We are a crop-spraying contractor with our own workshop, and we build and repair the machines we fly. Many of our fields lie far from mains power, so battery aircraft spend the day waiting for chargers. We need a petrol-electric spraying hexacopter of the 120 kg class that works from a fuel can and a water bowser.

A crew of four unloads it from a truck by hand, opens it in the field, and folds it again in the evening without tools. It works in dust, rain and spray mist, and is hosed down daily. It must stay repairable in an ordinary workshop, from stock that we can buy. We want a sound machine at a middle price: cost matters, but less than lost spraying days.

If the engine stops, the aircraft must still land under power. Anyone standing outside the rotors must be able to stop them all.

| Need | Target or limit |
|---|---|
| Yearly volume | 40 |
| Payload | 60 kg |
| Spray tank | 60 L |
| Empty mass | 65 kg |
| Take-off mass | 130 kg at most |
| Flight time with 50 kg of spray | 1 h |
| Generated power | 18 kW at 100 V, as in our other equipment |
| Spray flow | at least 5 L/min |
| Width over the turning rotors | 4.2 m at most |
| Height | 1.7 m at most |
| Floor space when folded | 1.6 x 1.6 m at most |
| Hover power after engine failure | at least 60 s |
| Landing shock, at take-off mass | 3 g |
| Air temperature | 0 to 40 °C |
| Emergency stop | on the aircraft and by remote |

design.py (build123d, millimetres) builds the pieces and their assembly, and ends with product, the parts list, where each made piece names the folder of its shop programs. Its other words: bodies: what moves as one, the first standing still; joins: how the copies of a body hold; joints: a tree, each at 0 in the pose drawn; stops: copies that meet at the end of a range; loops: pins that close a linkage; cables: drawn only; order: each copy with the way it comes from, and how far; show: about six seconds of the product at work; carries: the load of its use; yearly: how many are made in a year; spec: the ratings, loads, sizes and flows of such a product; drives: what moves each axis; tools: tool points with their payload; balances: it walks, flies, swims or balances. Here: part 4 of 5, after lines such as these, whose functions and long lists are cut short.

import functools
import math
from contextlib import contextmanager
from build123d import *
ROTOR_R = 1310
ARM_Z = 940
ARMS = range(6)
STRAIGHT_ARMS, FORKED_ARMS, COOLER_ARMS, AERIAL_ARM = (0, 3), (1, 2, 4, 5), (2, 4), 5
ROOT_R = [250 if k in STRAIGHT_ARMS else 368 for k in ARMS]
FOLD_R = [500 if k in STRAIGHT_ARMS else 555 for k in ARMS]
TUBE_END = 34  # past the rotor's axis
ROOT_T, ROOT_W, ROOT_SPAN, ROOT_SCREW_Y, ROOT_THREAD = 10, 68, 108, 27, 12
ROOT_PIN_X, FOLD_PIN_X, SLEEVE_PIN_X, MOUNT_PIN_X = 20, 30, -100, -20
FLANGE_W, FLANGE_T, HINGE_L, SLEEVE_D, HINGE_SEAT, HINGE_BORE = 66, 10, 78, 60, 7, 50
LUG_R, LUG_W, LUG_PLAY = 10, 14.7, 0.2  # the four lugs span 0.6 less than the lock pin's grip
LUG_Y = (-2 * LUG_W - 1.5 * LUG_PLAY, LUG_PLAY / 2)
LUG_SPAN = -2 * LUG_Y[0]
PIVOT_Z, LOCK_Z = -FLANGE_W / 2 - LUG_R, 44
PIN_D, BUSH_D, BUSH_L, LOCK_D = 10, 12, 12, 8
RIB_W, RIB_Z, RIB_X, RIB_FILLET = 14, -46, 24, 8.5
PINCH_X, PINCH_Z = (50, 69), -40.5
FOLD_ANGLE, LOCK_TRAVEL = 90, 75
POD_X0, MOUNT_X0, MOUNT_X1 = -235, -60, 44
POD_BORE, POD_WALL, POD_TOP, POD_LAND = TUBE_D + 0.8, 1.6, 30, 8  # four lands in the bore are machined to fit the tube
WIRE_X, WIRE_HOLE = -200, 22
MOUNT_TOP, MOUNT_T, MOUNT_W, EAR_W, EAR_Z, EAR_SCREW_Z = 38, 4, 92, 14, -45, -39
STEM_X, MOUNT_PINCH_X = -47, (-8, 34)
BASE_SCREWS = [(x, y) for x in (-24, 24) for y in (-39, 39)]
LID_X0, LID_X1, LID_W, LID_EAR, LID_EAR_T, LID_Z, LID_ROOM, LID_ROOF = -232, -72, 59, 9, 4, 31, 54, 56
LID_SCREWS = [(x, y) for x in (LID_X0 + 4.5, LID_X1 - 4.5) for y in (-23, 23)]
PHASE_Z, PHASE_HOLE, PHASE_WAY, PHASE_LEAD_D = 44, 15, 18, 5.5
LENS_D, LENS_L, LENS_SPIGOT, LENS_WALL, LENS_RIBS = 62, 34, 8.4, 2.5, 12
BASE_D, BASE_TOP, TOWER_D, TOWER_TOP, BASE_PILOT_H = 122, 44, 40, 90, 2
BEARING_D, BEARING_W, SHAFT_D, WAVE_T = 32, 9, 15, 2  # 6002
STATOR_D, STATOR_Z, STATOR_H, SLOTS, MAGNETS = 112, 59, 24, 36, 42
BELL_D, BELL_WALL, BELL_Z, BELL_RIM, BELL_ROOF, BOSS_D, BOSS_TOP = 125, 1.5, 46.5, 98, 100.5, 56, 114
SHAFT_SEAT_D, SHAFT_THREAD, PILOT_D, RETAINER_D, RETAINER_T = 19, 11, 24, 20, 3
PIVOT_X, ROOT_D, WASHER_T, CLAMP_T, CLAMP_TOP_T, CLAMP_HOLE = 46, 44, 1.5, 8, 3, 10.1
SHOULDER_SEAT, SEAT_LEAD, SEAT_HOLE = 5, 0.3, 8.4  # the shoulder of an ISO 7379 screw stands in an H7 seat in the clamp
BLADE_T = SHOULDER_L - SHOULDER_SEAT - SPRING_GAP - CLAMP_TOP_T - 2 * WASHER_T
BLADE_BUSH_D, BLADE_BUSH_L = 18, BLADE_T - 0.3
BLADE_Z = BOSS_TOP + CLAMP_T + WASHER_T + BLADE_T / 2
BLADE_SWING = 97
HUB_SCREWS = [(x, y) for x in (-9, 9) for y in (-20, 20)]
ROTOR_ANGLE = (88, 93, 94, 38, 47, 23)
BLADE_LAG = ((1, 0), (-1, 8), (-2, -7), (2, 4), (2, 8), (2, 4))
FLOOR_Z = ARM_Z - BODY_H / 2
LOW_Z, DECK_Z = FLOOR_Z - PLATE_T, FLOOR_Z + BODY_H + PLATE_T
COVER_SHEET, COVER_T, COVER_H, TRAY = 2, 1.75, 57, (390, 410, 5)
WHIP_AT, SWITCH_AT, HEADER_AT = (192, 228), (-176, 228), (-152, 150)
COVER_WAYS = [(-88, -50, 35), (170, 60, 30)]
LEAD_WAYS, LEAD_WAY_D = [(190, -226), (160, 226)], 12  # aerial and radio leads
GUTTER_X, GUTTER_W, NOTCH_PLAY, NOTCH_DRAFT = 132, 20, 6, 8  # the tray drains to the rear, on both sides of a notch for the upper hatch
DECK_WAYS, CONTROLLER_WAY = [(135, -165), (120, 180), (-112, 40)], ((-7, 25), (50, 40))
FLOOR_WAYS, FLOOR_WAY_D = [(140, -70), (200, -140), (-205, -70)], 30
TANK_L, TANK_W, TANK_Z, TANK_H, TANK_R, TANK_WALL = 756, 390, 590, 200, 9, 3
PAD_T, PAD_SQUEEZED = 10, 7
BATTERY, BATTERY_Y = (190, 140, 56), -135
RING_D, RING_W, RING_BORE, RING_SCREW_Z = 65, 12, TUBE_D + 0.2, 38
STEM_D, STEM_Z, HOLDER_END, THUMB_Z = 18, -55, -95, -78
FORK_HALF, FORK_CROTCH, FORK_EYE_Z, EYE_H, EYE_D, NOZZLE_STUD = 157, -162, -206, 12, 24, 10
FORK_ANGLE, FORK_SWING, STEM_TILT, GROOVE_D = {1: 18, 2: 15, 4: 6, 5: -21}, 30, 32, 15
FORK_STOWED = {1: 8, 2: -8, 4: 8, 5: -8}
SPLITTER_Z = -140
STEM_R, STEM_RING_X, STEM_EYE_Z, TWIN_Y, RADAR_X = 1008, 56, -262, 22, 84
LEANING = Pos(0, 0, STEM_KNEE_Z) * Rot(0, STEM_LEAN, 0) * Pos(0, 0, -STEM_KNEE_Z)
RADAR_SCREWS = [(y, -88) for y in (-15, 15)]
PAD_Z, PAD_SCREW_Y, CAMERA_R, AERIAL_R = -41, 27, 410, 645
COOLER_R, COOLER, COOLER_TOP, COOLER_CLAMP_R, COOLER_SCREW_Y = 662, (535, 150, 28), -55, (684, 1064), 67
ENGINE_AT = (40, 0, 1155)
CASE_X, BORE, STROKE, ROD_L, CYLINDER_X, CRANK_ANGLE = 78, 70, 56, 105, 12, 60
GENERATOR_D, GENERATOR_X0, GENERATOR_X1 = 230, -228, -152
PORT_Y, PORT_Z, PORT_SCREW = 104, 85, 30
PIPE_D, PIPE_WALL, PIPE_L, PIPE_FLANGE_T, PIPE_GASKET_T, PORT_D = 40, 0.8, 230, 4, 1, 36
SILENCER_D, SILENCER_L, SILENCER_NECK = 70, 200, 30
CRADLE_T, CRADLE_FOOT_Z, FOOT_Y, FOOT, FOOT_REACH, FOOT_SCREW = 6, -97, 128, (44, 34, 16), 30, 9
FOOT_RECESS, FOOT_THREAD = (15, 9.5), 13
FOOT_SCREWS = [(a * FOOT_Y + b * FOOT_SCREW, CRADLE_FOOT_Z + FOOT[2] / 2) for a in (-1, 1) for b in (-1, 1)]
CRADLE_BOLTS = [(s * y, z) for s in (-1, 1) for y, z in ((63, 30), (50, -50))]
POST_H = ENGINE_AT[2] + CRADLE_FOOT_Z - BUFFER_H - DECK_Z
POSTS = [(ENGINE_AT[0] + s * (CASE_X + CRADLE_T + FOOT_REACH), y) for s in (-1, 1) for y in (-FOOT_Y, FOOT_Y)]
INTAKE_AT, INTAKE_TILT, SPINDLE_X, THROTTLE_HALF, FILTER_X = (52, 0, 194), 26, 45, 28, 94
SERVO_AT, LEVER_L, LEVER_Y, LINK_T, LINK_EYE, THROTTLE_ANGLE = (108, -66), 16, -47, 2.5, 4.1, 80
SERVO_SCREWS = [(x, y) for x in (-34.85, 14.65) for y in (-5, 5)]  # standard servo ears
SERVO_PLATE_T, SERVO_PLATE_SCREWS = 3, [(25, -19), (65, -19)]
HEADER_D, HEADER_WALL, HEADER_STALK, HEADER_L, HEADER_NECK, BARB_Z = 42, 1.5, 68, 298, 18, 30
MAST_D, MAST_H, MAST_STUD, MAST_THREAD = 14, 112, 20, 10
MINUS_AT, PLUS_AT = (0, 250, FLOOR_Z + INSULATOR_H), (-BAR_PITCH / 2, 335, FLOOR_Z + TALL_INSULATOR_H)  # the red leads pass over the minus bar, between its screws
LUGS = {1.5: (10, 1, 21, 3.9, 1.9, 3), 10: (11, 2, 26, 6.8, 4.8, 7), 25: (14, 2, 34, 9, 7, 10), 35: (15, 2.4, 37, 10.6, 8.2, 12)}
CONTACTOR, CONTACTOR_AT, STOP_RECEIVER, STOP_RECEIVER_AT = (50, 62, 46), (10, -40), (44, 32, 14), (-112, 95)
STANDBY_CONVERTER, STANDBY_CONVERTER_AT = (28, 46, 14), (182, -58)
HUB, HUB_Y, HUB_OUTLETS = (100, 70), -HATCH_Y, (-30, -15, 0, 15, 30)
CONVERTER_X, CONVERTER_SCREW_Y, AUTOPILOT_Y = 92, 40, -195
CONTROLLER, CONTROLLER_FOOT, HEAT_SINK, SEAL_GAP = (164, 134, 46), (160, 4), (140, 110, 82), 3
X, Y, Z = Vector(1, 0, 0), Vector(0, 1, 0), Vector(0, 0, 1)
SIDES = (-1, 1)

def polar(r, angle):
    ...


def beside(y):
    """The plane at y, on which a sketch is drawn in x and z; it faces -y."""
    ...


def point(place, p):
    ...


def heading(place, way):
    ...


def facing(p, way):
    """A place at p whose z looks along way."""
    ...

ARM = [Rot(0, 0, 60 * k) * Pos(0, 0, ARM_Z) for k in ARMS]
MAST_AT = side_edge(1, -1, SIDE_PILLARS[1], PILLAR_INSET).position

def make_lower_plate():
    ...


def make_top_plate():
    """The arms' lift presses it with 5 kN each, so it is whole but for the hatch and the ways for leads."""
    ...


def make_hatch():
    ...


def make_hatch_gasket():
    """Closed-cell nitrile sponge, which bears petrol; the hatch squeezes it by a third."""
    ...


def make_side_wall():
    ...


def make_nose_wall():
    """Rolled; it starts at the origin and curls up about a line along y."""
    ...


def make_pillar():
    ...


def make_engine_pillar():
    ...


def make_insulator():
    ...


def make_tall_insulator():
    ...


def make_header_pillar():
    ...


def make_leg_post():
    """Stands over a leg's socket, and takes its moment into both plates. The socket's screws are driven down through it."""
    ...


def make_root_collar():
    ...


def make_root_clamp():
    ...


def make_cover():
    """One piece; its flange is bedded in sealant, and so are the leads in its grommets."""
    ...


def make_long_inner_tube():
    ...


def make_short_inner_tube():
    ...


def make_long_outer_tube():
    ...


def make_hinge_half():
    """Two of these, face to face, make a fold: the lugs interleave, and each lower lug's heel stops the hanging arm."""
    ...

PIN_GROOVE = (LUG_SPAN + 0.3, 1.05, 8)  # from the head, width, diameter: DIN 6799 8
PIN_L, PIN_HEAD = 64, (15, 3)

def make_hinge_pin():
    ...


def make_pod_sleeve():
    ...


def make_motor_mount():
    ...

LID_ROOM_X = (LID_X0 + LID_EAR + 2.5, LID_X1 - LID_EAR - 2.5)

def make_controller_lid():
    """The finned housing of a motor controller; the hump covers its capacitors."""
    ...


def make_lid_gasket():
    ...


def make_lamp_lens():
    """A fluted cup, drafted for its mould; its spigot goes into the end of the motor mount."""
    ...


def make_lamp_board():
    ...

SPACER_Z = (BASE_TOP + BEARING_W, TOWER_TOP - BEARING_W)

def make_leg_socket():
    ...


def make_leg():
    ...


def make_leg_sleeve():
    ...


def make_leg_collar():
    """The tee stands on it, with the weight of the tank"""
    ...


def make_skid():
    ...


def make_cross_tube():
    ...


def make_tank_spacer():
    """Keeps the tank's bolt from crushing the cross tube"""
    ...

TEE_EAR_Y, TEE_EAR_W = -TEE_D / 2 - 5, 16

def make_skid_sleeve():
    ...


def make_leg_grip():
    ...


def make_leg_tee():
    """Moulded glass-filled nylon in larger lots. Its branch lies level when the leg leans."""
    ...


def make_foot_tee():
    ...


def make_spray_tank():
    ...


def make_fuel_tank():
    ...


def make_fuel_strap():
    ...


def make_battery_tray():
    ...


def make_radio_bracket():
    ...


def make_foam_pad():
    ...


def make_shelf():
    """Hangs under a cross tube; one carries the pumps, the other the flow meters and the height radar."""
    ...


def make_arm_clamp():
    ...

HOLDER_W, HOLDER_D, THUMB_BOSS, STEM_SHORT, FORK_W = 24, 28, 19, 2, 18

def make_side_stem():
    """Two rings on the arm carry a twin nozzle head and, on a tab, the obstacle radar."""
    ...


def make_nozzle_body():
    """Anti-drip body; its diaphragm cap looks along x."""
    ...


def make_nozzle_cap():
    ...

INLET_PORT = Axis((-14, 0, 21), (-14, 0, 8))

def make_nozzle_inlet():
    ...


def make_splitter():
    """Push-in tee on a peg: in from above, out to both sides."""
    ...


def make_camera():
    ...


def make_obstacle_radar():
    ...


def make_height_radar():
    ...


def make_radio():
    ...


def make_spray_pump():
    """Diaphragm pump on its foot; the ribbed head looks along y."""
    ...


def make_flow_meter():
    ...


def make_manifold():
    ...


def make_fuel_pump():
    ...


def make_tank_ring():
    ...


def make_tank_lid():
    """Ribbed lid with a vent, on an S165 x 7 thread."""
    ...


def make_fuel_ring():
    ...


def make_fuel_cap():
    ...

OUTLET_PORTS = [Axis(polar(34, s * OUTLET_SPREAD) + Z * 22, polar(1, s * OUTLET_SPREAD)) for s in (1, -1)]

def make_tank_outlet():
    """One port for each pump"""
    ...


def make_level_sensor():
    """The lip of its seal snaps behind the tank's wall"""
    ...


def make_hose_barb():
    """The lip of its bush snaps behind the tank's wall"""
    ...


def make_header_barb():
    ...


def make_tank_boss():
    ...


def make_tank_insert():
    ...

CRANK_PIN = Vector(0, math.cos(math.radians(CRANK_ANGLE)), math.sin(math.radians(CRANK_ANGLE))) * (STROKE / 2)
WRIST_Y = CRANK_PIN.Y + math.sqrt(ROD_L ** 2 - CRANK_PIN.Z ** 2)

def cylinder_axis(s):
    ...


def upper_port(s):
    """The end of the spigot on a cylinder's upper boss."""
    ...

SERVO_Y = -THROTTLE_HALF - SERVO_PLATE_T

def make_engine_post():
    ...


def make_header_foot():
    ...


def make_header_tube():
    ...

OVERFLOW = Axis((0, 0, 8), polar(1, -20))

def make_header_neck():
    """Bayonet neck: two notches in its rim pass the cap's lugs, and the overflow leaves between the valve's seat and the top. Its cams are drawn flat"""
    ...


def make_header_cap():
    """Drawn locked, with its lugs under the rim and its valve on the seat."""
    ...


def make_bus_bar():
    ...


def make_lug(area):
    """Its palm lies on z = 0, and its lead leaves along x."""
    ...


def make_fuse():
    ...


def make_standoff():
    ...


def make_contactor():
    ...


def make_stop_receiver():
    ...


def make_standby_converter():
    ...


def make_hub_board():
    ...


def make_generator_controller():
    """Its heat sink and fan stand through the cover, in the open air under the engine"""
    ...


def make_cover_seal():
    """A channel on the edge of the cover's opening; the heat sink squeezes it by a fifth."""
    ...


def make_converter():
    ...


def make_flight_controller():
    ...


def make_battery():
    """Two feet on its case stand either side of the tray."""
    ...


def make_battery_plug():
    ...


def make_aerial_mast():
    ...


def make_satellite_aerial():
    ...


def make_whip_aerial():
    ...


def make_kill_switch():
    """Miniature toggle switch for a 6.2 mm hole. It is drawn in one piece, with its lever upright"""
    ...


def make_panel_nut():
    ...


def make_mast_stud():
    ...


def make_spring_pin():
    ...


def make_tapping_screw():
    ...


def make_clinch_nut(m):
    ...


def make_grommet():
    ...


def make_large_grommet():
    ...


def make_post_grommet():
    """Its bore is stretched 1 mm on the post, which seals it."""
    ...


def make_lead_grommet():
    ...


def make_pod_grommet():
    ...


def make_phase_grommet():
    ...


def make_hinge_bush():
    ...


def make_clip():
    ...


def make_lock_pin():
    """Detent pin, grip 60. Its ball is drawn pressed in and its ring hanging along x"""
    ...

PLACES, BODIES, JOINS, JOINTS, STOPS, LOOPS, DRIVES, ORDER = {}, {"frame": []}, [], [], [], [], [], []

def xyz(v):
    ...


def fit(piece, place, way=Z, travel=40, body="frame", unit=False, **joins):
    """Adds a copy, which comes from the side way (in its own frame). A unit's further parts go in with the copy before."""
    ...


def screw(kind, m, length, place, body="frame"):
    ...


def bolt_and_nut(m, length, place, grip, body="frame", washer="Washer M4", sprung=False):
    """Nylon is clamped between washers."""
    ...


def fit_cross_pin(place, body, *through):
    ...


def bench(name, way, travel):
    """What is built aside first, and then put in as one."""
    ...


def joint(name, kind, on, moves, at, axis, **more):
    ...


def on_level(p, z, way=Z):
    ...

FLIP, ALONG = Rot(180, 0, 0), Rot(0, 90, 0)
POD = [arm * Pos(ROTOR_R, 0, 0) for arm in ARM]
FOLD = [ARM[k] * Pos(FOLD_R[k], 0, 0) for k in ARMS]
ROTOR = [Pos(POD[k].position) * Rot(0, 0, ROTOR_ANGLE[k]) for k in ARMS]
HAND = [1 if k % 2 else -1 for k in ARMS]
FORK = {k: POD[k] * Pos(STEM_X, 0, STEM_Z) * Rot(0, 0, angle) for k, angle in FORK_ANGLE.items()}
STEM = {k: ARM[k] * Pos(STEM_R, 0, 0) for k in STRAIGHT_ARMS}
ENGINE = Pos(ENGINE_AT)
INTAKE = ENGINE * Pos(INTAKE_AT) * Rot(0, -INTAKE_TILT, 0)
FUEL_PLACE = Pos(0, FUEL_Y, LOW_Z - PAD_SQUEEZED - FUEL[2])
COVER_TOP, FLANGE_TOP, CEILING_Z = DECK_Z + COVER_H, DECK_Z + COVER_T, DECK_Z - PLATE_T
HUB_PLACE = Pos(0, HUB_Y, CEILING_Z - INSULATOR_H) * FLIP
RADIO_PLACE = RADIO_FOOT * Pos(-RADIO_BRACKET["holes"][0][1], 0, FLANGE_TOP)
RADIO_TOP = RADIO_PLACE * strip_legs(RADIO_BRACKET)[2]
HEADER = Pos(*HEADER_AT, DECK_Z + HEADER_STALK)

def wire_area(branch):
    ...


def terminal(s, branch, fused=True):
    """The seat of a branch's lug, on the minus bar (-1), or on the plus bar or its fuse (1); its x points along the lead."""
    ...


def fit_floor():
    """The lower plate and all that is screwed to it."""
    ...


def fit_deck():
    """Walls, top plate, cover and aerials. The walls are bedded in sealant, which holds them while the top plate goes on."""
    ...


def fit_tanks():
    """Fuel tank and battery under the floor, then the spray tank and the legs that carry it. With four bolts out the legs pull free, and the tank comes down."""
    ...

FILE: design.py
def fit_hinge_half(place, body, **joins):
    half = fit("Hinge half", place, -X, HINGE_L, body, **joins)
    for y, way in zip(LUG_Y, (-Z, Z)):
        fit("Hinge bush", place * facing((0, y + (LUG_W - BUSH_L) / 2, PIVOT_Z), Y), way, LUG_W + 1, body, press=half)
    return half


def fit_pinch_screws(place, body, half, pipe):
    """The cross pin goes in first, while the glue is wet."""
    fit_cross_pin(place * Pos(FOLD_PIN_X, 0, 0), body, half, pipe)
    for x in PINCH_X:
        screw("Cap", 4, 14, place * facing((x, RIB_W / 2, PINCH_Z), Y), body)


def fit_ring(piece, place, pipe, travel, body, rings=(0,), way=X):
    fit(piece, place, way, travel, body, clamp=pipe)
    for x in rings:
        bolt_and_nut(4, 25, place * facing((x, 0, RING_SCREW_Z), Y), TEE_EAR_W, body)


def fit_on_pad(piece, place, body):
    fit(piece, place * Pos(0, 0, PAD_Z), -Z, 10, body)
    for s in SIDES:
        fit("Tapping screw", place * facing((0, s * PAD_SCREW_Y, PAD_Z - 3), -Z), Z, 14, body)


def fit_nozzle(place, body, turn=0):
    fit("Nozzle body", place, -Z, 25, body)
    fit("Nozzle cap", place, body=body, unit=True)
    fit("Nozzle inlet", place * Pos(0, 0, EYE_H) * Rot(0, 0, turn), Z, 12, body)

def stowed(k):
    """Before an arm is let down, its blades are turned back along it, its fork is turned clear of the leg and tilted in, and its lock pin is drawn.
    For the road the crew straps the blades to the arm."""
    n, (first, second) = k + 1, BLADE_LAG[k]
    pose = {f"rotor {n}": HAND[k] * (60 * k + 90 - ROTOR_ANGLE[k]) % 360, f"blade {n}a": 90 - first, f"blade {n}b": -90 - second, f"lock {n}": LOCK_TRAVEL}
    return pose | ({f"fork {n}": FORK_STOWED[k] - FORK_ANGLE[k], f"stem {n}": STEM_TILT} if k in FORKED_ARMS else {})


def fit_arm(k):
    """From the fold to the lamp."""
    n, arm, pod, fold, straight = k + 1, f"arm {k + 1}", POD[k], FOLD[k], k in STRAIGHT_ARMS
    inner = f"Long inner tube-{STRAIGHT_ARMS.index(k) + 1}" if straight else f"Short inner tube-{FORKED_ARMS.index(k) + 1}"
    if straight:
        fit_ring("Arm clamp", ARM[k] * Pos(CAMERA_R, 0, 0), inner, FOLD_R[k] - CAMERA_R + RING_W, "frame")
    fixed = fit_hinge_half(fold * Rot(0, 0, 180), "frame", clamp=inner, glue=inner)
    fit_pinch_screws(fold * Rot(0, 0, 180), "frame", fixed, inner)
    with bench(f"outer hinge {n}", heading(fold, X), 30):
        moving = fit_hinge_half(fold, arm)
    pin = fold * Plane((0, LUG_SPAN / 2, PIVOT_Z), x_dir=Z, z_dir=Y).location
    shaft = fit("Hinge pin", pin, Z, PIN_L + 2)
    fit("Clip", pin * Pos(0, 0, -PIN_GROOVE[0] - 1), -X, 14, snap=shaft)
    lock = fit("Lock pin", fold * Plane((0, LUG_SPAN / 2, LOCK_Z), x_dir=-Z, z_dir=Y).location, Z, LOCK_TRAVEL, f"lock {n}")
    pipe = fit("Long outer tube" if straight else "Short outer tube", fold * Pos(HINGE_SEAT, 0, 0) * ALONG, Z, HINGE_L, arm, clamp=moving, glue=moving)
    fit_pinch_screws(fold, arm, moving, pipe)
    slide_on = lambda r: ROTOR_R + TUBE_END + RING_W - r
    if k == AERIAL_ARM:
        seat = ARM[k] * Pos(AERIAL_R, 0, 0) * FLIP
        fit_ring("Arm clamp", seat, pipe, slide_on(AERIAL_R), arm)
        fit_on_pad("Stub aerial", seat, arm)
    if k in COOLER_ARMS:
        for r in COOLER_CLAMP_R:
            fit_ring("Radiator clamp", ARM[k] * Pos(r, 0, 0), pipe, slide_on(r), arm)
    if straight:
        fit_on_pad("Camera", ARM[k] * Pos(CAMERA_R, 0, 0), "frame")
        fit_ring("Side stem", STEM[k], pipe, slide_on(STEM_R), arm, (0, STEM_RING_X))
        fit("Obstacle radar", STEM[k] * Plane((RADAR_X, 0, RADAR_SCREWS[0][1]), x_dir=Y, z_dir=X).location, Z, 10, arm)
        for y, z in RADAR_SCREWS:
            screw("Button", 4, 14, STEM[k] * facing((RADAR_X - 6, y, z), -X), arm)
        for s in SIDES:
            fit_nozzle(STEM[k] * LEANING * Pos(0, s * TWIN_Y, STEM_EYE_Z) * Rot(0, 0, 180), arm, s * 90)
        fit("Splitter", STEM[k] * LEANING * Pos(-8, 0, SPLITTER_Z) * Rot(0, 0, 90), Y, 12, arm, press=f"Side stem-{STRAIGHT_ARMS.index(k) + 1}")
    sleeve = fit("Pod sleeve", pod, X, TUBE_END - POD_X0 + 5, arm, glue=pipe)
    fit("Pod grommet", pod * Pos(WIRE_X, 0, POD_TOP), Z, 10, arm, press=sleeve)
    mount = fit("Motor mount", pod, X, TUBE_END - MOUNT_X0 + 5, arm, clamp=pipe)
    for x, outer in ((SLEEVE_PIN_X, sleeve), (MOUNT_PIN_X, mount)):
        fit_cross_pin(pod * Pos(x, 0, 0), arm, outer, pipe)
    lamp = fit("Lamp board", pod * Pos(TUBE_END, 0, 0) * ALONG, Z, 20, arm)
    fit("Lamp lens", pod * Pos(MOUNT_X1 - LENS_SPIGOT, 0, 0) * ALONG, Z, 15, arm, glue=[mount, lamp])  # bedded in silicone
    for x in MOUNT_PINCH_X:
        screw("Cap", 5, 14, pod * facing((x, EAR_W / 2, EAR_SCREW_Z), Y), arm)
    fit("Lid gasket", pod * Pos(0, 0, POD_TOP), Z, 10, arm)
    with bench(f"controller {n}", Z, 20):
        lid = fit("Controller lid", pod, body=arm)
        fit("Phase grommet", pod * facing((LID_X1 - LID_EAR, 0, PHASE_Z), X), Z, 15, arm, press=lid)
        fit("Motor controller", pod, -Z, 45, arm, glue=lid)  # potted
    for x, y in LID_SCREWS:
        screw("Cap", 3, 10, pod * Pos(x, y, LID_Z + LID_EAR_T), arm)
    if k in COOLER_ARMS:
        fit("Radiator", ARM[k] * Pos(COOLER_R, 0, COOLER_TOP), -Z, 30, arm)
        for r in COOLER_CLAMP_R:
            for s in SIDES:
                screw("Button", 4, 14, ARM[k] * Pos(r, s * COOLER_SCREW_Y, COOLER_TOP + 6), arm)
    joint(f"lock {n}", "slide", "frame", f"lock {n}", point(fold, (0, 0, LOCK_Z)), heading(fold, Y), range=[0, LOCK_TRAVEL], comes_out=True)
    joint(f"fold {n}", "hinge", "frame", arm, point(fold, (0, 0, PIVOT_Z)), heading(fold, Y), range=[0, FOLD_ANGLE], after=stowed(k), holds_by=[lock, moving])
    STOPS.extend({"joint": f"fold {n}", "at": end, "between": [moving, fixed]} for end in (0, FOLD_ANGLE))


def fit_motor(k):
    n, arm, rotor, pod, spin = k + 1, f"arm {k + 1}", f"rotor {k + 1}", POD[k], ROTOR[k]
    with bench(f"motor {n}", Z, 20):
        base, inners = fit("Motor base", pod, body=arm), []
        fit("Outer ring", pod * Pos(0, 0, BASE_TOP), -Z, 20, arm, press=base)
        inners.append(fit("Inner ring", pod * Pos(0, 0, BASE_TOP), body=rotor, unit=True))
        fit("Bearing spacer", pod * Pos(0, 0, SPACER_Z[0]), Z, 40, rotor)
        fit("Wave washer", pod * Pos(0, 0, SPACER_Z[1] - WAVE_T), Z, 15, arm)
        fit("Outer ring", pod * Pos(0, 0, SPACER_Z[1]), Z, 20, arm)
        inners.append(fit("Inner ring", pod * Pos(0, 0, SPACER_Z[1]), body=rotor, unit=True))
        stator = fit("Stator", pod, Z, 40, arm, glue=base)
        fit("Winding", pod, body=arm, unit=True)
        with bench(f"bell {n}", Z, 55):
            bell = fit("Bell", spin, body=rotor)
            magnets = fit("Magnet ring", spin, -Z, 45, rotor, glue=bell)
            fit("Motor shaft", spin, Z, 75, rotor, press=[bell, *inners])
        fit("Retainer", spin * Pos(0, 0, BASE_TOP - RETAINER_T), -Z, 10, rotor)
        screw("Button", 6, 12, spin * facing((0, 0, BASE_TOP - RETAINER_T), -Z), rotor)
    for x, y in BASE_SCREWS:
        screw("Cap", 4, 10, pod * facing((x, y, MOUNT_TOP - MOUNT_T), -Z), arm)
    joint(rotor, "hinge", arm, rotor, point(pod, (0, 0, STATOR_Z)), Z * HAND[k])
    DRIVES.append({"joint": rotor, "by": [stator, magnets], "rated": 12, "peak": 20, "speed": 3200 * 6})


def fit_fork(k):
    n, arm, stem, body, seat = k + 1, f"arm {k + 1}", f"stem {k + 1}", f"fork {k + 1}", POD[k] * Pos(STEM_X, 0, 0)
    holder, mount = fit("Stem holder", seat, -Z, 20, stem), f"Motor mount-{n}"
    bolt_and_nut(5, 35, seat * facing((0, 0, EAR_SCREW_Z), Y), HOLDER_W, arm, "Large washer", sprung=True)
    fit("Brass insert", seat * facing((0, -THUMB_BOSS, THUMB_Z), -Y), Z, 10, stem, press=holder)
    with bench(body, -Z, 50):
        fork = fit("Nozzle fork", FORK[k], body=body)
        for turn in (0, 180):
            fit_nozzle(FORK[k] * Rot(0, 0, turn) * Pos(FORK_HALF, 0, FORK_EYE_Z), body)
        fit("Splitter", FORK[k] * Pos(0, FORK_W / 2, SPLITTER_Z), Y, 12, body, press=fork)
    thumb = fit("Thumb screw", seat * facing((0, -GROOVE_D / 2, THUMB_Z), -Y), Z, 17, stem)
    swivel = [s * FORK_SWING - FORK_ANGLE[k] for s in SIDES]
    joint(stem, "hinge", arm, stem, point(seat, (0, 0, EAR_SCREW_Z)), heading(seat, Y), range=[0, STEM_TILT], holds_by=[holder, mount])
    joint(body, "hinge", stem, body, point(seat, (0, 0, THUMB_Z)), Z, range=swivel, holds_by=[thumb, fork])
    STOPS.extend({"joint": stem, "at": end, "between": [holder, mount]} for end in (0, STEM_TILT))
    STOPS.extend({"joint": body, "at": end, "between": [fork, thumb]} for end in swivel)


def fit_engine():
    spindle, servo = INTAKE * Pos(SPINDLE_X, 0, 0), INTAKE * Pos(SERVO_AT[0], 0, SERVO_AT[1])
    with bench("generator set", Z, 30):
        fit("Engine", ENGINE)
        for piece in ("Generator housing", "Generator stator", "Coolant pump", "Ignition coil", "Coil plug"):
            fit(piece, ENGINE, unit=True)
        throttle = fit("Throttle body", INTAKE, unit=True)
        fit("Throttle spindle", spindle, body="throttle", unit=True)
        for piece in ("Crankshaft", "Generator rotor"):
            fit(piece, ENGINE, body="crank", unit=True)
        joint("crank", "hinge", "frame", "crank", ENGINE_AT, X)
        DRIVES.append({"joint": "crank", "by": ["Generator stator-1", "Generator rotor-1"], "rated": 27, "peak": 30, "speed": 7000 * 6})  # 19.8 kW at the crank give the set's 18 kW on the bus
        for s, side in zip(SIDES, ("right", "left")):
            axis, turn = ENGINE * Pos(-s * CYLINDER_X, 0, 0), 90 - 90 * s
            fit("Main bearing", ENGINE * facing((s * 32, 0, 0), X * s), unit=True)
            fit("Plug cap", ENGINE * cylinder_axis(s).location, unit=True)
            fit("Connecting rod", axis * Pos(CRANK_PIN * s) * Rot(turn - math.degrees(math.asin(CRANK_PIN.Z / ROD_L)), 0, 0), body=f"{side} rod", unit=True)
            fit("Piston", axis * Pos(0, s * WRIST_Y, 0) * Rot(turn, 0, 0), body=f"{side} piston", unit=True)
            wrist = point(axis, (0, s * WRIST_Y, 0))
            joint(f"{side} big end", "hinge", "crank", f"{side} rod", point(axis, CRANK_PIN * s), X)
            joint(f"{side} piston", "slide", "frame", f"{side} piston", wrist, Y * s, range=[ROD_L - STROKE / 2 - WRIST_Y, ROD_L + STROKE / 2 - WRIST_Y])
            LOOPS.append({"between": [f"{side} rod", f"{side} piston"], "at": xyz(wrist), "axis": xyz(X)})
        for turn in (0, 180):
            end = ENGINE * Rot(0, 0, turn) * Pos(CASE_X, 0, 0)
            with bench(f"cradle {turn // 180 + 1}", -Z, 150):
                fit("Cradle plate", end * Plane.YZ.location)
                for s in SIDES:
                    fit("Engine foot", end * Pos(CRADLE_T, s * FOOT_Y, CRADLE_FOOT_Z), X, 10)
                for y, z in FOOT_SCREWS:
                    screw("Cap", 5, 16, end * facing((0, y, z), -X))
            for y, z in CRADLE_BOLTS:
                screw("Hexagon", 8, 20, end * facing((CRADLE_T, y, z), X))
    for p in POSTS:
        screw("Cap", 8, 16, on_level(p, ENGINE_AT[2] + CRADLE_FOOT_Z + FOOT_RECESS[1]))
    for s in SIDES:
        port = ENGINE * Pos(-s * CYLINDER_X, s * PORT_Y, PORT_Z)
        fit("Exhaust gasket", port, Z, 10)
        port *= Pos(0, 0, PIPE_GASKET_T)
        with bench(f"exhaust {(s + 3) // 2}", Z, 20):
            flange = fit("Exhaust flange", port)
            pipe = fit("Exhaust pipe", port, Z, 10, weld=flange)  # TIG
        for side in SIDES:
            screw("Cap", 6, 16, port * Pos(side * PORT_SCREW, 0, PIPE_FLANGE_T))
        fit("Silencer", port * Pos(0, 0, PIPE_L - SILENCER_NECK), Z, SILENCER_NECK + 5, clamp=pipe)
    fit("Air filter", INTAKE * facing((FILTER_X, 0, 0), X), Z, 25, clamp=throttle)
    fit("Servo plate", INTAKE * beside(-THROTTLE_HALF).location, -Y, 10)
    for x, z in SERVO_PLATE_SCREWS:
        screw("Button", 4, 10, INTAKE * facing((x, SERVO_Y, z), -Y))
    case = fit("Servo", servo, -Y, 35)
    horn = fit("Servo horn", servo, body="servo horn", unit=True)
    for x, z in SERVO_SCREWS:
        screw("Button", 3, 6, servo * facing((x, SERVO_Y - 2.5, z), -Y))
    pins = [point(place, (LEVER_L, LEVER_Y, 0)) for place in (servo, spindle)]
    fit("Throttle link", Plane(pins[0] - Y * 0.25, x_dir=pins[1] - pins[0], z_dir=-Y).location, Z, 10, "throttle link")
    for pin, body in zip(pins, ("servo horn", "throttle")):
        fit("Link screw", facing(pin, -Y), Z, 10, body)
    joint("throttle servo", "hinge", "frame", "servo horn", point(servo, (0, LEVER_Y, 0)), -Y, range=[0, THROTTLE_ANGLE])
    joint("throttle link", "hinge", "servo horn", "throttle link", pins[0], -Y)
    joint("throttle", "hinge", "frame", "throttle", spindle.position, -Y)
    LOOPS.append({"between": ["throttle link", "throttle"], "at": xyz(pins[1]), "axis": xyz(-Y)})
    DRIVES.append({"joint": "throttle servo", "by": [case, horn], "rated": 0.7, "peak": 2, "speed": 375})


def fit_propeller(k):
    """Built and balanced on the bench; four screws hold it on the bell."""
    rotor, pivots = f"rotor {k + 1}", [ROTOR[k] * Rot(0, 0, turn) * Pos(PIVOT_X, 0, BLADE_Z) for turn in (0, 180)]
    seat, top = -BLADE_T / 2 - WASHER_T, BLADE_T / 2 + WASHER_T

    def on_pivots(piece, z, way=Z):
        return [fit(piece, pivot * facing((0, 0, z), way), Z, 32, rotor) for pivot in pivots]

    with bench(f"propeller {k + 1}", Z, 10):
        clamp = fit("Blade clamp", ROTOR[k] * Pos(0, 0, BOSS_TOP), body=rotor)
        on_pivots("Blade washer", seat)
        bodies = [f"blade {k + 1}{end}" for end in "ab"]
        piece, blades = "Right blade" if HAND[k] > 0 else "Left blade", []
        for pivot, lag, body in zip(pivots, BLADE_LAG[k], bodies):
            core = fit(f"{piece} core", pivot * Rot(0, 0, lag), Z, 20, body)
            blades.append(fit(piece, pivot * Rot(0, 0, lag), Z, 20, body, overmould=core))
            fit("Blade bush", pivot * Pos(0, 0, -BLADE_BUSH_L / 2), Z, 20, body, glue=[blades[-1], core])
        washers = on_pivots("Blade washer", BLADE_T / 2)
        fit("Clamp plate", ROTOR[k] * Pos(0, 0, BLADE_Z + top), Z, 10, rotor)
        on_pivots("Disc spring", top + CLAMP_TOP_T)
        on_pivots("Pivot bolt", seat - SHOULDER_SEAT)
        on_pivots("Nut M8", seat - CLAMP_T, -Z)  # tightened to 10 N m
    for x, y in HUB_SCREWS:
        screw("Button", 5, 20, ROTOR[k] * Pos(x, y, BOSS_TOP + CLAMP_T), rotor)
    for pivot, lag, body, copy, washer in zip(pivots, BLADE_LAG[k], bodies, blades, washers):
        swing = [s * BLADE_SWING - lag for s in SIDES]
        joint(body, "hinge", rotor, body, pivot.position, Z, range=swing, holds_by=[washer, copy])
        STOPS.extend({"joint": body, "at": at, "between": [copy, clamp]} for at in swing)


fit_floor()
fit_deck()
fit_tanks()
for k in ARMS:
    fit_arm(k)
    fit_motor(k)
for k in FORKED_ARMS:
    fit_fork(k)
for p in POSTS:
    fit("Buffer", on_level(p, DECK_Z + POST_H), travel=22)
fit_engine()
for k in ARMS:
    fit_propeller(k)

# ---------------------------------------------------------------- cables and hoses
# 100 V, 180 A: the generator feeds its controller by three phase leads (25 mm2). That (35 mm2) and, through a contactor, the 24S standby battery (25 mm2) feed
#   the bus bars, behind fuses of 250 A and 300 A. From the bars a red and a black lead (10 mm2, 100 A fuse, 30 A in hover, 75 A peak) run inside each arm to its motor
#   controller, and a pair (1.5 mm2, 10 A fuse) to each converter. Each motor controller drives its stator by three phase leads (6 mm2, 42 A in hover) and its lamp
#   board by a 12 V lead, and takes a CAN lead from the flight controller.
# 12 V, 25 A, converter 2: the hub board. Its five fused outlets carry 12 V and CAN, in four-core leads that branch, to the flight controller; the radio;
#   level sensors and pump commands; flow meters and height radar; cameras and obstacle radars. This CAN runs at 250 kbit/s, apart from the motors' own, and
#   ends in 120 ohms on the board and in the flight controller. The cameras' video lines to the radio are not drawn
# 12 V, 25 A, converter 1: the two spray pumps, which have their own drivers, and the flight controller's second supply.
# The generator controller starts the engine and works coil, injector, fuel pump and throttle servo.
# 12 V, 0.8 A, standby converter: it hangs on the battery plug, ahead of the contactor, by a two-core lead (0.5 mm2, 1 A fuse at the plug). A two-core lead takes its
#   output to the contactor's drive, and a four-core lead takes that and the stop line on to the stop receiver.
# Stop, 12 V from the standby converter: the kill switch on the cover, or the stop receiver by a transmitter of its own from outside the rotors, opens
#   the contactor and shuts off the generator controller's output, coil and fuel pump. The bus and all six rotors are then dead, whatever the flight controller does.
#   As on a magneto the line stops when it is closed, so a broken lead does not drop the aircraft.
#   A resistor across the switch lets 1 mA through the open line; where the stop receiver or the generator controller misses it, the engine does not start.
# Each hose on a barb has an ear clip, and leads and hoses are tied every hand's breadth; clips and ties are not drawn

CABLES = []
COIL_R, COIL_PITCH = 15, 120
RED, DARK, BLUE, PALE, PETROL = "#b4261e rubber", "black rubber", "#2a72c0 silicone", "#cfcdc4 plastic", "black rubber FKM"


def cable(d, finish, *way):
    """way holds points, an Axis where the direction is given too, and the name of the body that carries the points after it."""
    body, spots = "frame", []
    for item in way:
        if isinstance(item, str):
            body = item
        else:
            spots.append((body, item.position, item.direction) if isinstance(item, Axis) else (body, Vector(item), None))
    chords = [spots[min(n + 1, len(spots) - 1)][1] - spots[max(n - 1, 0)][1] for n in range(len(spots))]
    CABLES.append({"d": d, "finish": finish, "through": [[body, xyz(p), xyz(chord.normalized() if given is None else given)] for (body, p, given), chord in zip(spots, chords)]})


def via(place, p, way):
    """A point and a direction in the frame of a place, or of a copy."""
    if isinstance(place, str):
        piece, _, n = place.rpartition("-")
        place = PLACES[piece][int(n) - 1]
    return Axis(point(place, p), heading(place, Vector(way).normalized()))


def on_arm(k, r, y, z):
    return point(ARM[k], (r, y, z))


def from_bus(s, branch, *way):
    """A lead from its lug: red from the plus side, black from the minus bar. It runs straight until it has passed the bars."""
    wide, _, length, barrel, _, d = LUGS[wire_area(branch)]
    start = via(terminal(s, branch), (length - wide / 2, 0, barrel / 2), X)
    cable(d, RED if s > 0 else DARK, start, Axis((start.position.X, MINUS_AT[1] - 42, start.position.Z), -Y), *way)


def through_arm(k, y, z):
    """Along the inside of an arm, over or under its cross pins, and up into the motor controller."""
    mouth, fold, pod, past = ROOT_R[k] - ROOT_SPAN, FOLD_R[k], POD[k], math.copysign(8, z)
    turns = [(fold + 80 + COIL_PITCH * n / 4, polar(COIL_R, 90 * n)) for n in range(13)]
    slack = [via(ARM[k], (x, y + p.X, z + p.Y), (COIL_PITCH / math.tau, -p.Y, p.X)) for x, p in turns]
    return [via(ARM[k], (mouth + 5, y, past), X), via(ARM[k], (fold - FOLD_PIN_X, y, past), X), f"arm {k + 1}", via(ARM[k], (fold + FOLD_PIN_X, y, past), X), *slack,
            via(pod, (WIRE_X - 34, y, -6), X), via(pod, (WIRE_X + z, y, 26), Z), via(pod, (WIRE_X + z, y, 44), Z)]


# Between the plates, in plan: each arm's power leads from the bars, and its signal lead from the flight controller
POWER_LANES = {0: [(54, 150), (64, 62), (90, 10)], 1: [(92, 180)], 2: [(-96, 181)], 3: [(-55, 150), (-62, 62), (-90, 10)],
               4: [(-42, 165), (-44, 73), (-46, -73), (-52, -128), (-78, -160)], 5: [(38, 150), (52, 40), (56, -90), (78, -150)]}
SIGNAL_LANES = {0: [(40, -102), (85, -22)], 1: [(42, -90), (42, 60), (56, 150), (94, 174)], 2: [(-44, -90), (-44, 60), (-56, 150), (-94, 174)], 3: [(-40, -102), (-85, -22)],
                4: [(-70, -150)], 5: [(72, -140)]}


def wire_arm(k):
    n, pod, mouth = k + 1, POD[k], ROOT_R[k] - ROOT_SPAN
    for s in SIDES:
        high = ARM_Z + (10 if k > 3 else 2 if k in STRAIGHT_ARMS else -3) + 4.5 * s
        from_bus(s, f"arm {n}", *[(x, y, high) for x, y in POWER_LANES[k]], on_arm(k, mouth - 28, s * 4.2, 2 * s - 2), *through_arm(k, s * 4.2, -2))
    plug = via("Flight controller-1", (-50 + 20 * (3, 4, 1, 2, 0, 5)[k], 49, 12), Y)
    cable(4, DARK, plug, plug.position + Vector(0, 18, 16), *[(x, y, CEILING_Z - 8 - 4 * (k in STRAIGHT_ARMS)) for x, y in SIGNAL_LANES[k]], *through_arm(k, 0, 5))
    for s, p in zip((-1, 0, 1), (polar(3.2, a) for a in (210, 90, 330))):
        cable(PHASE_LEAD_D, DARK, f"arm {n}", *[via(pod, (x, p.X, PHASE_Z + p.Y), X) for x in (LID_ROOM_X[1] - 10, LID_X1 - LID_EAR)],
              via(pod, (-BASE_D / 2, 5.8 * s, PHASE_Z - 1.5), X), via(pod, (-45, 5.8 * s, STATOR_Z - 5), (1, 0, 2)))
    cable(2.5, DARK, f"arm {n}", via(pod, (WIRE_X + 5, 5.5, 44), -Z), via(pod, (WIRE_X + 5, 5.5, 26), -Z), via(pod, (WIRE_X + 30, 4, 8), X), via(pod, (MOUNT_PIN_X, 0, 8), X), via(pod, (TUBE_END, 0, 0), X))


def from_hub(n, s, rise=0):
    """From an outlet of the hub board, round one side of the flight controller."""
    return [via(HUB_PLACE, (HUB_OUTLETS[n], -24, 12), Z), (HUB_OUTLETS[n] + s * 20, HUB_Y + 34, 914 + rise), (s * 78, -240, 910 + rise), (s * 98, -186, 910 + rise)]


def deck_way(n, way):
    return Axis((*DECK_WAYS[n], DECK_Z - 2), way)


def floor_way(n, dx=0, dy=0, way=-Z):
    return Axis((FLOOR_WAYS[n][0] + dx, FLOOR_WAYS[n][1] + dy, LOW_Z), way)


def wire_body():
    (gx, gy, _), (ex, ey, _), high = *COVER_WAYS, DECK_Z + 18
    for s, p in zip((-1, 0, 1), (polar(6, a) for a in (-60, 180, 60))):
        cable(10, "#d9731a rubber", via(ENGINE, (GENERATOR_X1, gy + 11 * s, -78), (1, 0, -0.6)), Axis((gx + p.X, gy + p.Y, COVER_TOP - 2), -Z), Axis((ENGINE_AT[0] - CONTROLLER[0] / 2, gy + 11 * s, high - 4), X))
    contactor, (wx, wy) = Pos(*CONTACTOR_AT, FLOOR_Z), CONTROLLER_WAY[0]
    for s, finish in zip(SIDES, (DARK, RED)):
        from_bus(s, "generator", Axis((wx - 3 - 7 * s, wy + 42, 938 + 6 * s), -Y), Axis((wx - 3 - 7 * s, wy, DECK_Z), Z))
        for n, side in enumerate(SIDES, 1):
            from_bus(s, f"converter {n}", (side * 40, 188, 916 + 2 * s), (side * 56, 120, 912 + 2 * s), Axis((side * (CONVERTER_X - 18), 55, FLOOR_Z + 12 + 2 * s), -Y))
        cable(3, finish, Axis((CONVERTER_X + 2 * s, -55, FLOOR_Z + 12), -Y), (86 + 2 * s, -130, 918), (72 + 2 * s, -235, 924), (56 + 2 * s, HUB_Y + 8, 918), via(HUB_PLACE, (40, -2.5 * s, 12), -Z))
    to_plug = lambda s: [floor_way(0, -5.5 * s), (142 - 8 * s, -120, 858), (140 - 8 * s, -215, 864), (50, -268 + 8 * s, 872), Axis((s * 8, BATTERY_Y - BATTERY[1] / 2 - 14, LOW_Z - PAD_SQUEEZED - 16), Y)]
    from_bus(-1, "battery", (26, 100, 922), (45, 0, 920), (50, -66, 922), (84, -96, 936), (124, -96, 940), *to_plug(-1))
    from_bus(1, "battery", (16, 90, 940), via(contactor, (8, CONTACTOR[1] / 2, 34), -Y))
    cable(10, RED, via(contactor, (CONTACTOR[0] / 2, -12, 32), X), (104, -52, 940), *to_plug(1))
    standby = Pos(*STANDBY_CONVERTER_AT, FLOOR_Z + STANDBY_CONVERTER[2] / 2)
    cable(4, DARK, via(standby, (0, 0, STANDBY_CONVERTER[2] / 2), Z), Axis((163, -59, 936), -X), floor_way(0, 0, 8), (143, -72, 862), (143, -120, 847), (140, -215, 854), (50, -268, 862),
          Axis((0, BATTERY_Y - BATTERY[1] / 2 - 14, LOW_Z - PAD_SQUEEZED - 24), Y))
    cable(3, DARK, via(standby, (0, -STANDBY_CONVERTER[1] / 2, 0), -Y), Axis((165, -98, 907), -X), Axis((46, -96, 907), -X), via(contactor, (12, -CONTACTOR[1] / 2, 10), Y))
    cable(4, DARK, from_hub(0, -1)[0], Axis((HUB_OUTLETS[0], AUTOPILOT_Y - 39, FLOOR_Z + 20), Y))
    cable(3, RED, Axis((16 - CONVERTER_X, -55, FLOOR_Z + 20), -Y), (-92, -115, 922), (-88, -178, 920), Axis((-62, AUTOPILOT_Y, FLOOR_Z + 20), X))
    cable(4, DARK, Axis((wx + 16, wy - 12, DECK_Z), -Z), (20, -10, 960), (22, -125, 958), (56, -172, 958), (80, -184, 934), Axis((62, AUTOPILOT_Y + 8, FLOOR_Z + 17), -X))
    mast, radio = LEAD_WAYS
    cable(3, DARK, Axis((MAST_AT.X - 10, MAST_AT.Y + 8, FLANGE_TOP + MAST_H), -Z), Axis((*mast, COVER_TOP), -Z), (160, -195, 1000), deck_way(0, -Z), (108, -192, 964), (80, -204, 945),
          Axis((62, AUTOPILOT_Y - 6, FLOOR_Z + 26), -X))
    cable(4, DARK, *from_hub(1, 1, 12), (130, -120, 958), (130, 0, 964), (128, 110, 960), (122, 162, 958), deck_way(1, Z), (138, 202, 1003), Axis((radio[0] - 1.8, radio[1], COVER_TOP), Z),
          point(RADIO_PLACE, (0, -52, 84)), via(RADIO_TOP, (32, -29, -8), Y))
    cable(3, DARK, Axis((*WHIP_AT, COVER_TOP - 9), -Z), (177, 227, 1008), Axis((radio[0] + 2, radio[1], COVER_TOP), Z), point(RADIO_PLACE, (8, -58, 80)), via(RADIO_TOP, (44, -29, -8), Y))
    receiver = Pos(*STOP_RECEIVER_AT, DECK_Z + STOP_RECEIVER[2] / 2)
    cable(3, DARK, Axis((*SWITCH_AT, COVER_TOP - COVER_T - 9.7), -Z), (-130, 190, 995), via(receiver, (0, STOP_RECEIVER[1] / 2, 0), -Y))
    cable(3, DARK, via(receiver, (STOP_RECEIVER[0] / 2, 0, 0), X), Axis((ENGINE_AT[0] - CONTROLLER[0] / 2, 50, high), X))
    cable(4, DARK, via(receiver, (0, -STOP_RECEIVER[1] / 2, 0), -Y), (-112, 56, 992), deck_way(2, -Z), (-96, 22, 958), (-62, -18, 936), via(contactor, (-CONTACTOR[0] / 2, 10, 24), X))
    for dy, way in ((-6, [(184, 40, 1150), (168, 10, 1240), via(ENGINE, (94, 0, 95), -X)]),
                    (0, [(186, 50, 1200), (170, 20, 1300), via(INTAKE, (SERVO_AT[0] + 30, -8, SERVO_AT[1] - 16), (-0.2, 0, 1)), via(INTAKE, (SERVO_AT[0] + 10.1, -8, SERVO_AT[1]), -X)]),
                    (6, [(180, 72, 1200), (110, 62, 1340), via(INTAKE, (-22, 22, 74), (0, -1, 0)), via(INTAKE, (-6, 0, 58), (3, 0, -4))])):
        cable(4, DARK, Axis((ENGINE_AT[0] + CONTROLLER[0] / 2, ey - 10 + dy, high), X), Axis((ex, ey + dy, COVER_TOP), Z), *way)
    for s in SIDES:
        cable(6, DARK, via(ENGINE, (83, s * 18, 132), Y * s), point(ENGINE, (78, s * 150, 84)), point(ENGINE, (52, s * 232, 26)), via(ENGINE, (9 - s * CYLINDER_X, s * 238, 0), -X))
    cable(3, DARK, Axis((62, AUTOPILOT_Y - 16, FLOOR_Z + 15), X), (130, -180, 918), (186, -156, 926), floor_way(1, 6, -5), (246, -225, 880), on_arm(AERIAL_ARM, 470, 38, -30), on_arm(AERIAL_ARM, 555, 44, -62),
          f"arm {AERIAL_ARM + 1}", on_arm(AERIAL_ARM, 612, 42, 10), via("Stub aerial-1", (-17, 0, -16), X))
    # Under the floor
    cable(4, RED, *from_hub(2, 1), (182, -146, 930), floor_way(1, 5, 0), (255, -160, 842), (338, -150, 826), (398, -135, 768), (413, -125, 718), via("Level sensor-3", (0, 24, 7), -Y))
    cable(3, DARK, *from_hub(2, 1), (180, -152, 922), floor_way(1, 0, -5), (236, -200, 810), (226, -222, 720), via("Level sensor-2", (0, 24, 7), -Y))
    cable(3, DARK, *from_hub(2, 1), (180, -140, 922), floor_way(1, 0, 5), (202, -70, 845), via("Level sensor-1", (0, 0, 14), -Z))
    for n, s in enumerate(SIDES):
        cable(5, DARK, Axis((-CONVERTER_X + 5 * s, -55, FLOOR_Z + 12), -Y), (-50, -100 + 3 * s, 912), (110, -108 + 3 * s, 912), (162, -108 + 3 * s, 918), (186, -122 + 5 * s, 926), floor_way(1, -5, 4 * s), (250 + 8 * s, -205, 810), (255 + 8 * s, -214, 600),
              (326 + 4 * s, -172, 552), (330 + 4 * s, 45 * s - 40, 536), via(f"Spray pump-{n + 1}", (-31 * s, -30, 42), X * s))
    cable(3, DARK, *from_hub(2, 1), (184, -138, 934), floor_way(1, 5, 6), (246, -216, 810), (251, -222, 600), (334, -180, 548), via("Spray pump-1", (31, -18, 42), -X))
    cable(3, DARK, via("Spray pump-1", (31, -42, 42), X), via("Spray pump-2", (-31, -42, 42), X))
    cable(3, DARK, Axis((wx - 16, wy - 12, DECK_Z), -Z), (-50, -20, 960), (-150, -66, 950), floor_way(2, 4, -4), (-172, -88, 878), via("Fuel pump-1", (19, -20, 28), -X))
    cable(4, DARK, *from_hub(3, -1), (-188, -88, 932), floor_way(2, -5, 0), (-252, -78, 862), (-260, -200, 812), (-262, -214, 600), via("Flow meter-2", (0, 0, 30), -Z))
    cable(3, DARK, via("Flow meter-2", (0, 0, 30), Z), via("Flow meter-1", (0, 0, 30), -Z))
    cable(3, DARK, via("Flow meter-1", (0, 0, 30), Z), via("Height radar-1", (0, -38, 9), Y))
    for n, k in enumerate(STRAIGHT_ARMS):
        s, fold = 1 - 2 * n, FOLD_R[k]
        start = [*from_hub(4, s, 5), (s * 182, (-146, -78)[n], 926), floor_way(1 + n, 0, 0 if n == 0 else 5), (s * 250, -70, 868)]
        cable(3, DARK, *start, via(f"Camera-{n + 1}", (-8, 0, -58), X))
        cable(3, DARK, *start, on_arm(k, 330, s * 20, -52), on_arm(k, 390, s * 42, -36), on_arm(k, fold, s * 48, -36), f"arm {k + 1}",
              via(ARM[k], (fold + 130, s * 30, 0), X), via(ARM[k], (STEM_R - 90, s * 30, 0), X), on_arm(k, STEM_R + 20, s * 36, -40),
              via(f"Obstacle radar-{n + 1}", (s * 28, 24, 0), Z))


def plumb_engine():
    """One loop: pump, crankcase gallery, near radiator, near barrel and head, far radiator, far barrel and head, and back to the pump, in hose of 12 mm bore.
    The header tank stands on the far barrel's bleed."""
    upper = lambda s: via(ENGINE, upper_port(s).position, upper_port(s).direction)
    nipple = lambda n, s: via(f"Radiator-{n}", (-22, s * 56, 18), X)
    port = lambda s, x, y, z, way: via(ENGINE, (x - s * CYLINDER_X, s * y, z), way)
    cable(16, BLUE, upper(-1), (-34, -200, 1176), (-67, -270, 1113), (-148, -350, 1044), (-239, -418, 993), on_arm(4, 545, -70, -4), "arm 5", nipple(2, -1))
    cable(16, BLUE, port(-1, -26, 152, -72, (0, -1, -1)), (8, -225, 1052), (-30, -310, 1042), (-89, -410, 983), (-153, -484, 945), "arm 5", nipple(2, 1))
    cable(16, BLUE, port(-1, 12, 196, -78, (0, -1, -1)), (62, -262, 1052), (55, -322, 1035), (10, -405, 967), (-58, -408, 905), (-108, -350, 884), (-142, -250, 868), (-156, -150, 830), (-215, -92, 808), (-268, -20, 818),
          (-278, 100, 858), (-300, 300, 872), on_arm(2, 545, 64, -52), "arm 3", nipple(1, 1))
    cable(16, BLUE, port(1, -26, 152, -72, (0, 1, -1)), (-14, 225, 1052), (-44, 310, 1042), (-96, 410, 983), (-156, 484, 945), "arm 3", nipple(1, -1))
    cable(16, BLUE, port(1, 12, 196, -78, (1, 0, -1)), (100, 200, 1054), (196, 176, 1075), (186, 110, 1130), via(ENGINE, (118, 58, -20), -Y))
    cable(10, DARK, upper(1), (-62, 184, 1180), (-76, 166, 1112), via("Header barb-1", (0, 0, 16), -Z))
    spout = via("Header neck-1", OVERFLOW.position + OVERFLOW.direction * 28, OVERFLOW.direction)
    cable(8, PALE, spout, point(HEADER, (44, -16, HEADER_L - 22)), point(HEADER, (22, -16, 180)), point(HEADER, (20, -18, 70)), point(HEADER, (46, 8, -2)), Axis((-GUTTER_X, 215, COVER_TOP), Y))
    # Petrol, in hose of 6 mm bore that stays in the open air: a weighted pick-up on the tank's floor, pump, back from the regulator, and round the body to the injector
    cable(10, PETROL, via("Hose barb-1", (0, 0, -15), -Z), point(FUEL_PLACE, (-60, -170, 10)), via(FUEL_PLACE, (0, 0, TANK_WALL + 5), Y))
    cable(10, PETROL, via("Hose barb-1", (0, 0, 16), Z), (-222, -30, 830), via("Fuel pump-1", (0, -56, 28), Y))
    cable(10, PETROL, via("Fuel pump-1", (-33, -20, 28), -X), (-278, -84, 880), (-250, -28, 880), via("Hose barb-2", (0, 0, 16), -Z))
    cable(10, PETROL, via("Fuel pump-1", (33, 30, 28), X), (-100, -172, 820), (0, -150, 803), (140, -100, 808), (225, -20, 826), (250, 90, 850), (268, 165, 905), (264, 172, 1000),
          (225, 135, 1090), (198, 78, 1210), (120, 66, 1345), via(INTAKE, (9, 22, 39), -Y))


# The hanging spray tube of each arm: along it, beside it, below it
SPRAY_SAG = {0: [(640, 33, -10), (760, 32, -10), (890, 32, -14), (955, 14, -58)], 1: [(706, -30, -45), (869, -30, -101), (984, -30, -36), (1113, -30, -24)],
             2: [(640, 86, -40), (930, 45, -20), (1160, 45, -14), (1225, 45, -47)], 3: [(680, 35, -34), (790, 35, -30), (916, 35, -77)],
             4: [(640, 30, -24), (932, 45, -15), (1160, 45, -13), (1225, 45, -47)], 5: [(700, -20, -38), (819, -20, -85), (954, -20, -58), (1066, -30, -24), (1150, -14, -46), (1205, 26, -72)]}

def plumb_spray():
    """Tank, pump, flow meter, manifold, and a tube to each splitter and nozzle."""
    for n, s in enumerate(SIDES):
        outlet = via("Tank outlet-1", OUTLET_PORTS[n].position, OUTLET_PORTS[n].direction)
        pump, meter = f"Spray pump-{n + 1}", f"Flow meter-{n + 1}"
        cable(12, PALE, outlet, (90, s * 90 - 10, 530), via(pump, (56 * s, 64, 48), -X * s))
        cable(10, PALE, via(pump, (-56 * s, 64, 48), -X * s), (350, s * 80, 470), (200, s * 80, 445), (60, s * 60 - 20, 476), (-110, -85 + s * 25, 520), via(meter, (40, 0, 20), -X))
        cable(10, PALE, via(meter, (-40, 0, 20), -X), (-345, -40 - s * 25, 548), (-280 + 20 * s, 170, 545), (-255 + 20 * s, 218, 620), (-230 + 60 * (1 + s), 216, 770 - 30 * (1 + s)),
              *([(188, 222, 760)] if s > 0 else []), (s * 210, 172, 822), via(f"Manifold-{n + 1}", (0, 0, 38), -Z))
    splitters, inlets = [*STRAIGHT_ARMS, *FORKED_ARMS], iter(range(1, 13))
    for k in splitters:
        s, splitter, fold = 1 if k in (0, 1, 5) else -1, f"Splitter-{splitters.index(k) + 1}", FOLD_R[k]
        body, lane = f"arm {k + 1}" if k in STRAIGHT_ARMS else f"fork {k + 1}", SPRAY_SAG[k][0][1]
        start = via(f"Manifold-{(s + 3) // 2}", (22, s * {1: -20, 2: -20, 0: 0, 3: 0, 4: 20, 5: 20}[k], 16), X)
        round_leg = [(s * 262, 40, 880), (s * 250, -250, 880)] if k > 3 else [(s * 262, 230, 884)] if k in FORKED_ARMS else [(s * 290, 70, 886)]
        past_fold = [on_arm(k, fold - 90, min(lane, 30), -46), on_arm(k, fold, min(lane, 30), -76)] if k in FORKED_ARMS else [on_arm(k, fold - 110, 44, -42), on_arm(k, fold, 46, -44)]
        cable(8, PALE, start, *round_leg, *past_fold, f"arm {k + 1}",
              *[on_arm(k, *p) for p in SPRAY_SAG[k]], body, via(splitter, (0, 7.5, 50), -Z), via(splitter, (0, 7.5, 16), -Z))
        for side in SIDES if k in STRAIGHT_ARMS else SIDES[::-1]:
            inlet = via(f"Nozzle inlet-{next(inlets)}", INLET_PORT.position, -INLET_PORT.direction)
            bow = point(STEM[k] * LEANING, (-8, side * 62, -205)) if k in STRAIGHT_ARMS else point(FORK[k], (side * 88, 32, -152))
            cable(8, PALE, body, via(splitter, (side * 20, 7.5, -12), X * side), bow, inlet)


for k in ARMS:
    wire_arm(k)
wire_body()
plumb_engine()
plumb_spray()


def copies(name, shape):
    return [place * shape for place in PLACES[name]]


if __name__ == "__main__":
    assembly = Compound(children=[
        *copies("Lower plate", make_lower_plate()),  # Lower plate
        *copies("Clinch nut", make_clinch_nut(5)),  # Clinch nut
        *copies("Grommet", make_grommet()),  # Grommet
        *copies("Leg socket", make_leg_socket()),  # Leg socket
        *copies("Leg post", make_leg_post()),  # Leg post
        *copies("Root clamp", make_root_clamp()),  # Root clamp
        *copies("Root collar", make_root_collar()),  # Root collar
        *copies("Pillar", make_pillar()),  # Pillar
        *copies("Engine pillar", make_engine_pillar()),  # Engine pillar
        *copies("Insulator", make_insulator()),  # Insulator
        *copies("Tall insulator", make_tall_insulator()),  # Tall insulator
        *copies("Standoff", make_standoff()),  # Standoff
        *copies("Header pillar", make_header_pillar()),  # Header pillar
        *copies("Bus bar", make_bus_bar()),  # Bus bar
        *copies("Terminal nut", make_clinch_nut(6)),  # Terminal nut
        *copies("Arm fuse", make_fuse()),  # Arm fuse
        *copies("Converter fuse", make_fuse()),  # Converter fuse
        *copies("Lug 1.5", make_lug(1.5)),  # Lug 1.5
        *copies("Lug 10", make_lug(10)),  # Lug 10
        *copies("Lug 25", make_lug(25)),  # Lug 25
        *copies("Lug 35", make_lug(35)),  # Lug 35
        *copies("Contactor", make_contactor()),  # Contactor
        *copies("Hub board", make_hub_board()),  # Hub board
        *copies("Converter", make_converter()),  # Converter
        *copies("Standby converter", make_standby_converter()),  # Standby converter
        *copies("Foam pad", make_foam_pad()),  # Foam pad
        *copies("Flight controller", make_flight_controller()),  # Flight controller
        *copies("Fuel pump", make_fuel_pump()),  # Fuel pump
        *copies("Manifold", make_manifold()),  # Manifold
        *copies("Long inner tube", make_long_inner_tube()),  # Long inner tube
        *copies("Short inner tube", make_short_inner_tube()),  # Short inner tube
        *copies("Side wall", make_side_wall()),  # Side wall
        *copies("Nose wall", make_nose_wall()),  # Nose wall
        *copies("Top plate", make_top_plate()),  # Top plate
        *copies("Stop receiver", make_stop_receiver()),  # Stop receiver
        *copies("Generator controller", make_generator_controller()),  # Generator controller
        *copies("Engine post", make_engine_post()),  # Engine post
        *copies("Cover", make_cover()),  # Cover
        *copies("Cover seal", make_cover_seal()),  # Cover seal
        *copies("Large grommet", make_large_grommet()),  # Large grommet
        *copies("Post grommet", make_post_grommet()),  # Post grommet
        *copies("Lead grommet", make_lead_grommet()),  # Lead grommet
        *copies("Whip aerial", make_whip_aerial()),  # Whip aerial
        *copies("Panel nut", make_panel_nut()),  # Panel nut
        *copies("Kill switch", make_kill_switch()),  # Kill switch
        *copies("Hatch gasket", make_hatch_gasket()),  # Hatch gasket
        *copies("Hatch", make_hatch()),  # Hatch
        *copies("Mast stud", make_mast_stud()),  # Mast stud
        *copies("Aerial mast", make_aerial_mast()),  # Aerial mast
        *copies("Satellite aerial", make_satellite_aerial()),  # Satellite aerial
        *copies("Radio bracket", make_radio_bracket()),  # Radio bracket
        *copies("Radio", make_radio()),  # Radio
        *copies("Header tube", make_header_tube()),  # Header tube
        *copies("Header foot", make_header_foot()),  # Header foot
        *copies("Header neck", make_header_neck()),  # Header neck
        *copies("Header barb", make_header_barb()),  # Header barb
        *copies("Header cap", make_header_cap()),  # Header cap
        *copies("Fuel tank", make_fuel_tank()),  # Fuel tank
        *copies("Fuel ring", make_fuel_ring()),  # Fuel ring
        *copies("Fuel cap", make_fuel_cap()),  # Fuel cap
        *copies("Hose barb", make_hose_barb()),  # Hose barb
        *copies("Level sensor", make_level_sensor()),  # Level sensor
        *copies("Battery", make_battery()),  # Battery
        *copies("Battery plug", make_battery_plug()),  # Battery plug
        *copies("Fuel strap", make_fuel_strap()),  # Fuel strap
        *copies("Battery tray", make_battery_tray()),  # Battery tray
        *copies("Leg sleeve", make_leg_sleeve()),  # Leg sleeve
        *copies("Spray tank", make_spray_tank()),  # Spray tank
        *copies("Tank ring", make_tank_ring()),  # Tank ring
        *copies("Tank lid", make_tank_lid()),  # Tank lid
        *copies("Tank outlet", make_tank_outlet()),  # Tank outlet
        *copies("Tank boss", make_tank_boss()),  # Tank boss
        *copies("Tank insert", make_tank_insert()),  # Tank insert
        *copies("Cross tube", make_cross_tube()),  # Cross tube
        *copies("Tank spacer", make_tank_spacer()),  # Tank spacer
        *copies("Shelf", make_shelf()),  # Shelf
        *copies("Spray pump", make_spray_pump()),  # Spray pump
        *copies("Height radar", make_height_radar()),  # Height radar
        *copies("Flow meter", make_flow_meter()),  # Flow meter
        *copies("Leg tee", make_leg_tee()),  # Leg tee
        *copies("Leg", make_leg()),  # Leg
        *copies("Leg collar", make_leg_collar()),  # Leg collar
        *copies("Leg grip", make_leg_grip()),  # Leg grip
        *copies("Foot tee", make_foot_tee()),  # Foot tee
        *copies("Skid", make_skid()),  # Skid
        *copies("Skid sleeve", make_skid_sleeve()),  # Skid sleeve
        *copies("Arm clamp", make_arm_clamp()),  # Arm clamp
        *copies("Hinge half", make_hinge_half()),  # Hinge half
        *copies("Hinge bush", make_hinge_bush()),  # Hinge bush
        *copies("Hinge pin", make_hinge_pin()),  # Hinge pin
        *copies("Clip", make_clip()),  # Clip
        *copies("Lock pin", make_lock_pin()),  # Lock pin
        *copies("Long outer tube", make_long_outer_tube()),  # Long outer tube
        *copies("Camera", make_camera()),  # Camera
        *copies("Tapping screw", make_tapping_screw()),  # Tapping screw
        *copies("Side stem", make_side_stem()),  # Side stem
        *copies("Obstacle radar", make_obstacle_radar()),  # Obstacle radar
        *copies("Nozzle body", make_nozzle_body()),  # Nozzle body
        *copies("Nozzle cap", make_nozzle_cap()),  # Nozzle cap
        *copies("Nozzle inlet", make_nozzle_inlet()),  # Nozzle inlet
        *copies("Splitter", make_splitter()),  # Splitter
        *copies("Pod sleeve", make_pod_sleeve()),  # Pod sleeve
        *copies("Pod grommet", make_pod_grommet()),  # Pod grommet
        *copies("Motor mount", make_motor_mount()),  # Motor mount
        *copies("Spring pin", make_spring_pin()),  # Spring pin
        *copies("Lamp board", make_lamp_board()),  # Lamp board
        *copies("Lamp lens", make_lamp_lens()),  # Lamp lens
        *copies("Lid gasket", make_lid_gasket()),  # Lid gasket
        *copies("Controller lid", make_controller_lid()),  # Controller lid
        *copies("Phase grommet", make_phase_grommet()),  # Phase grommet
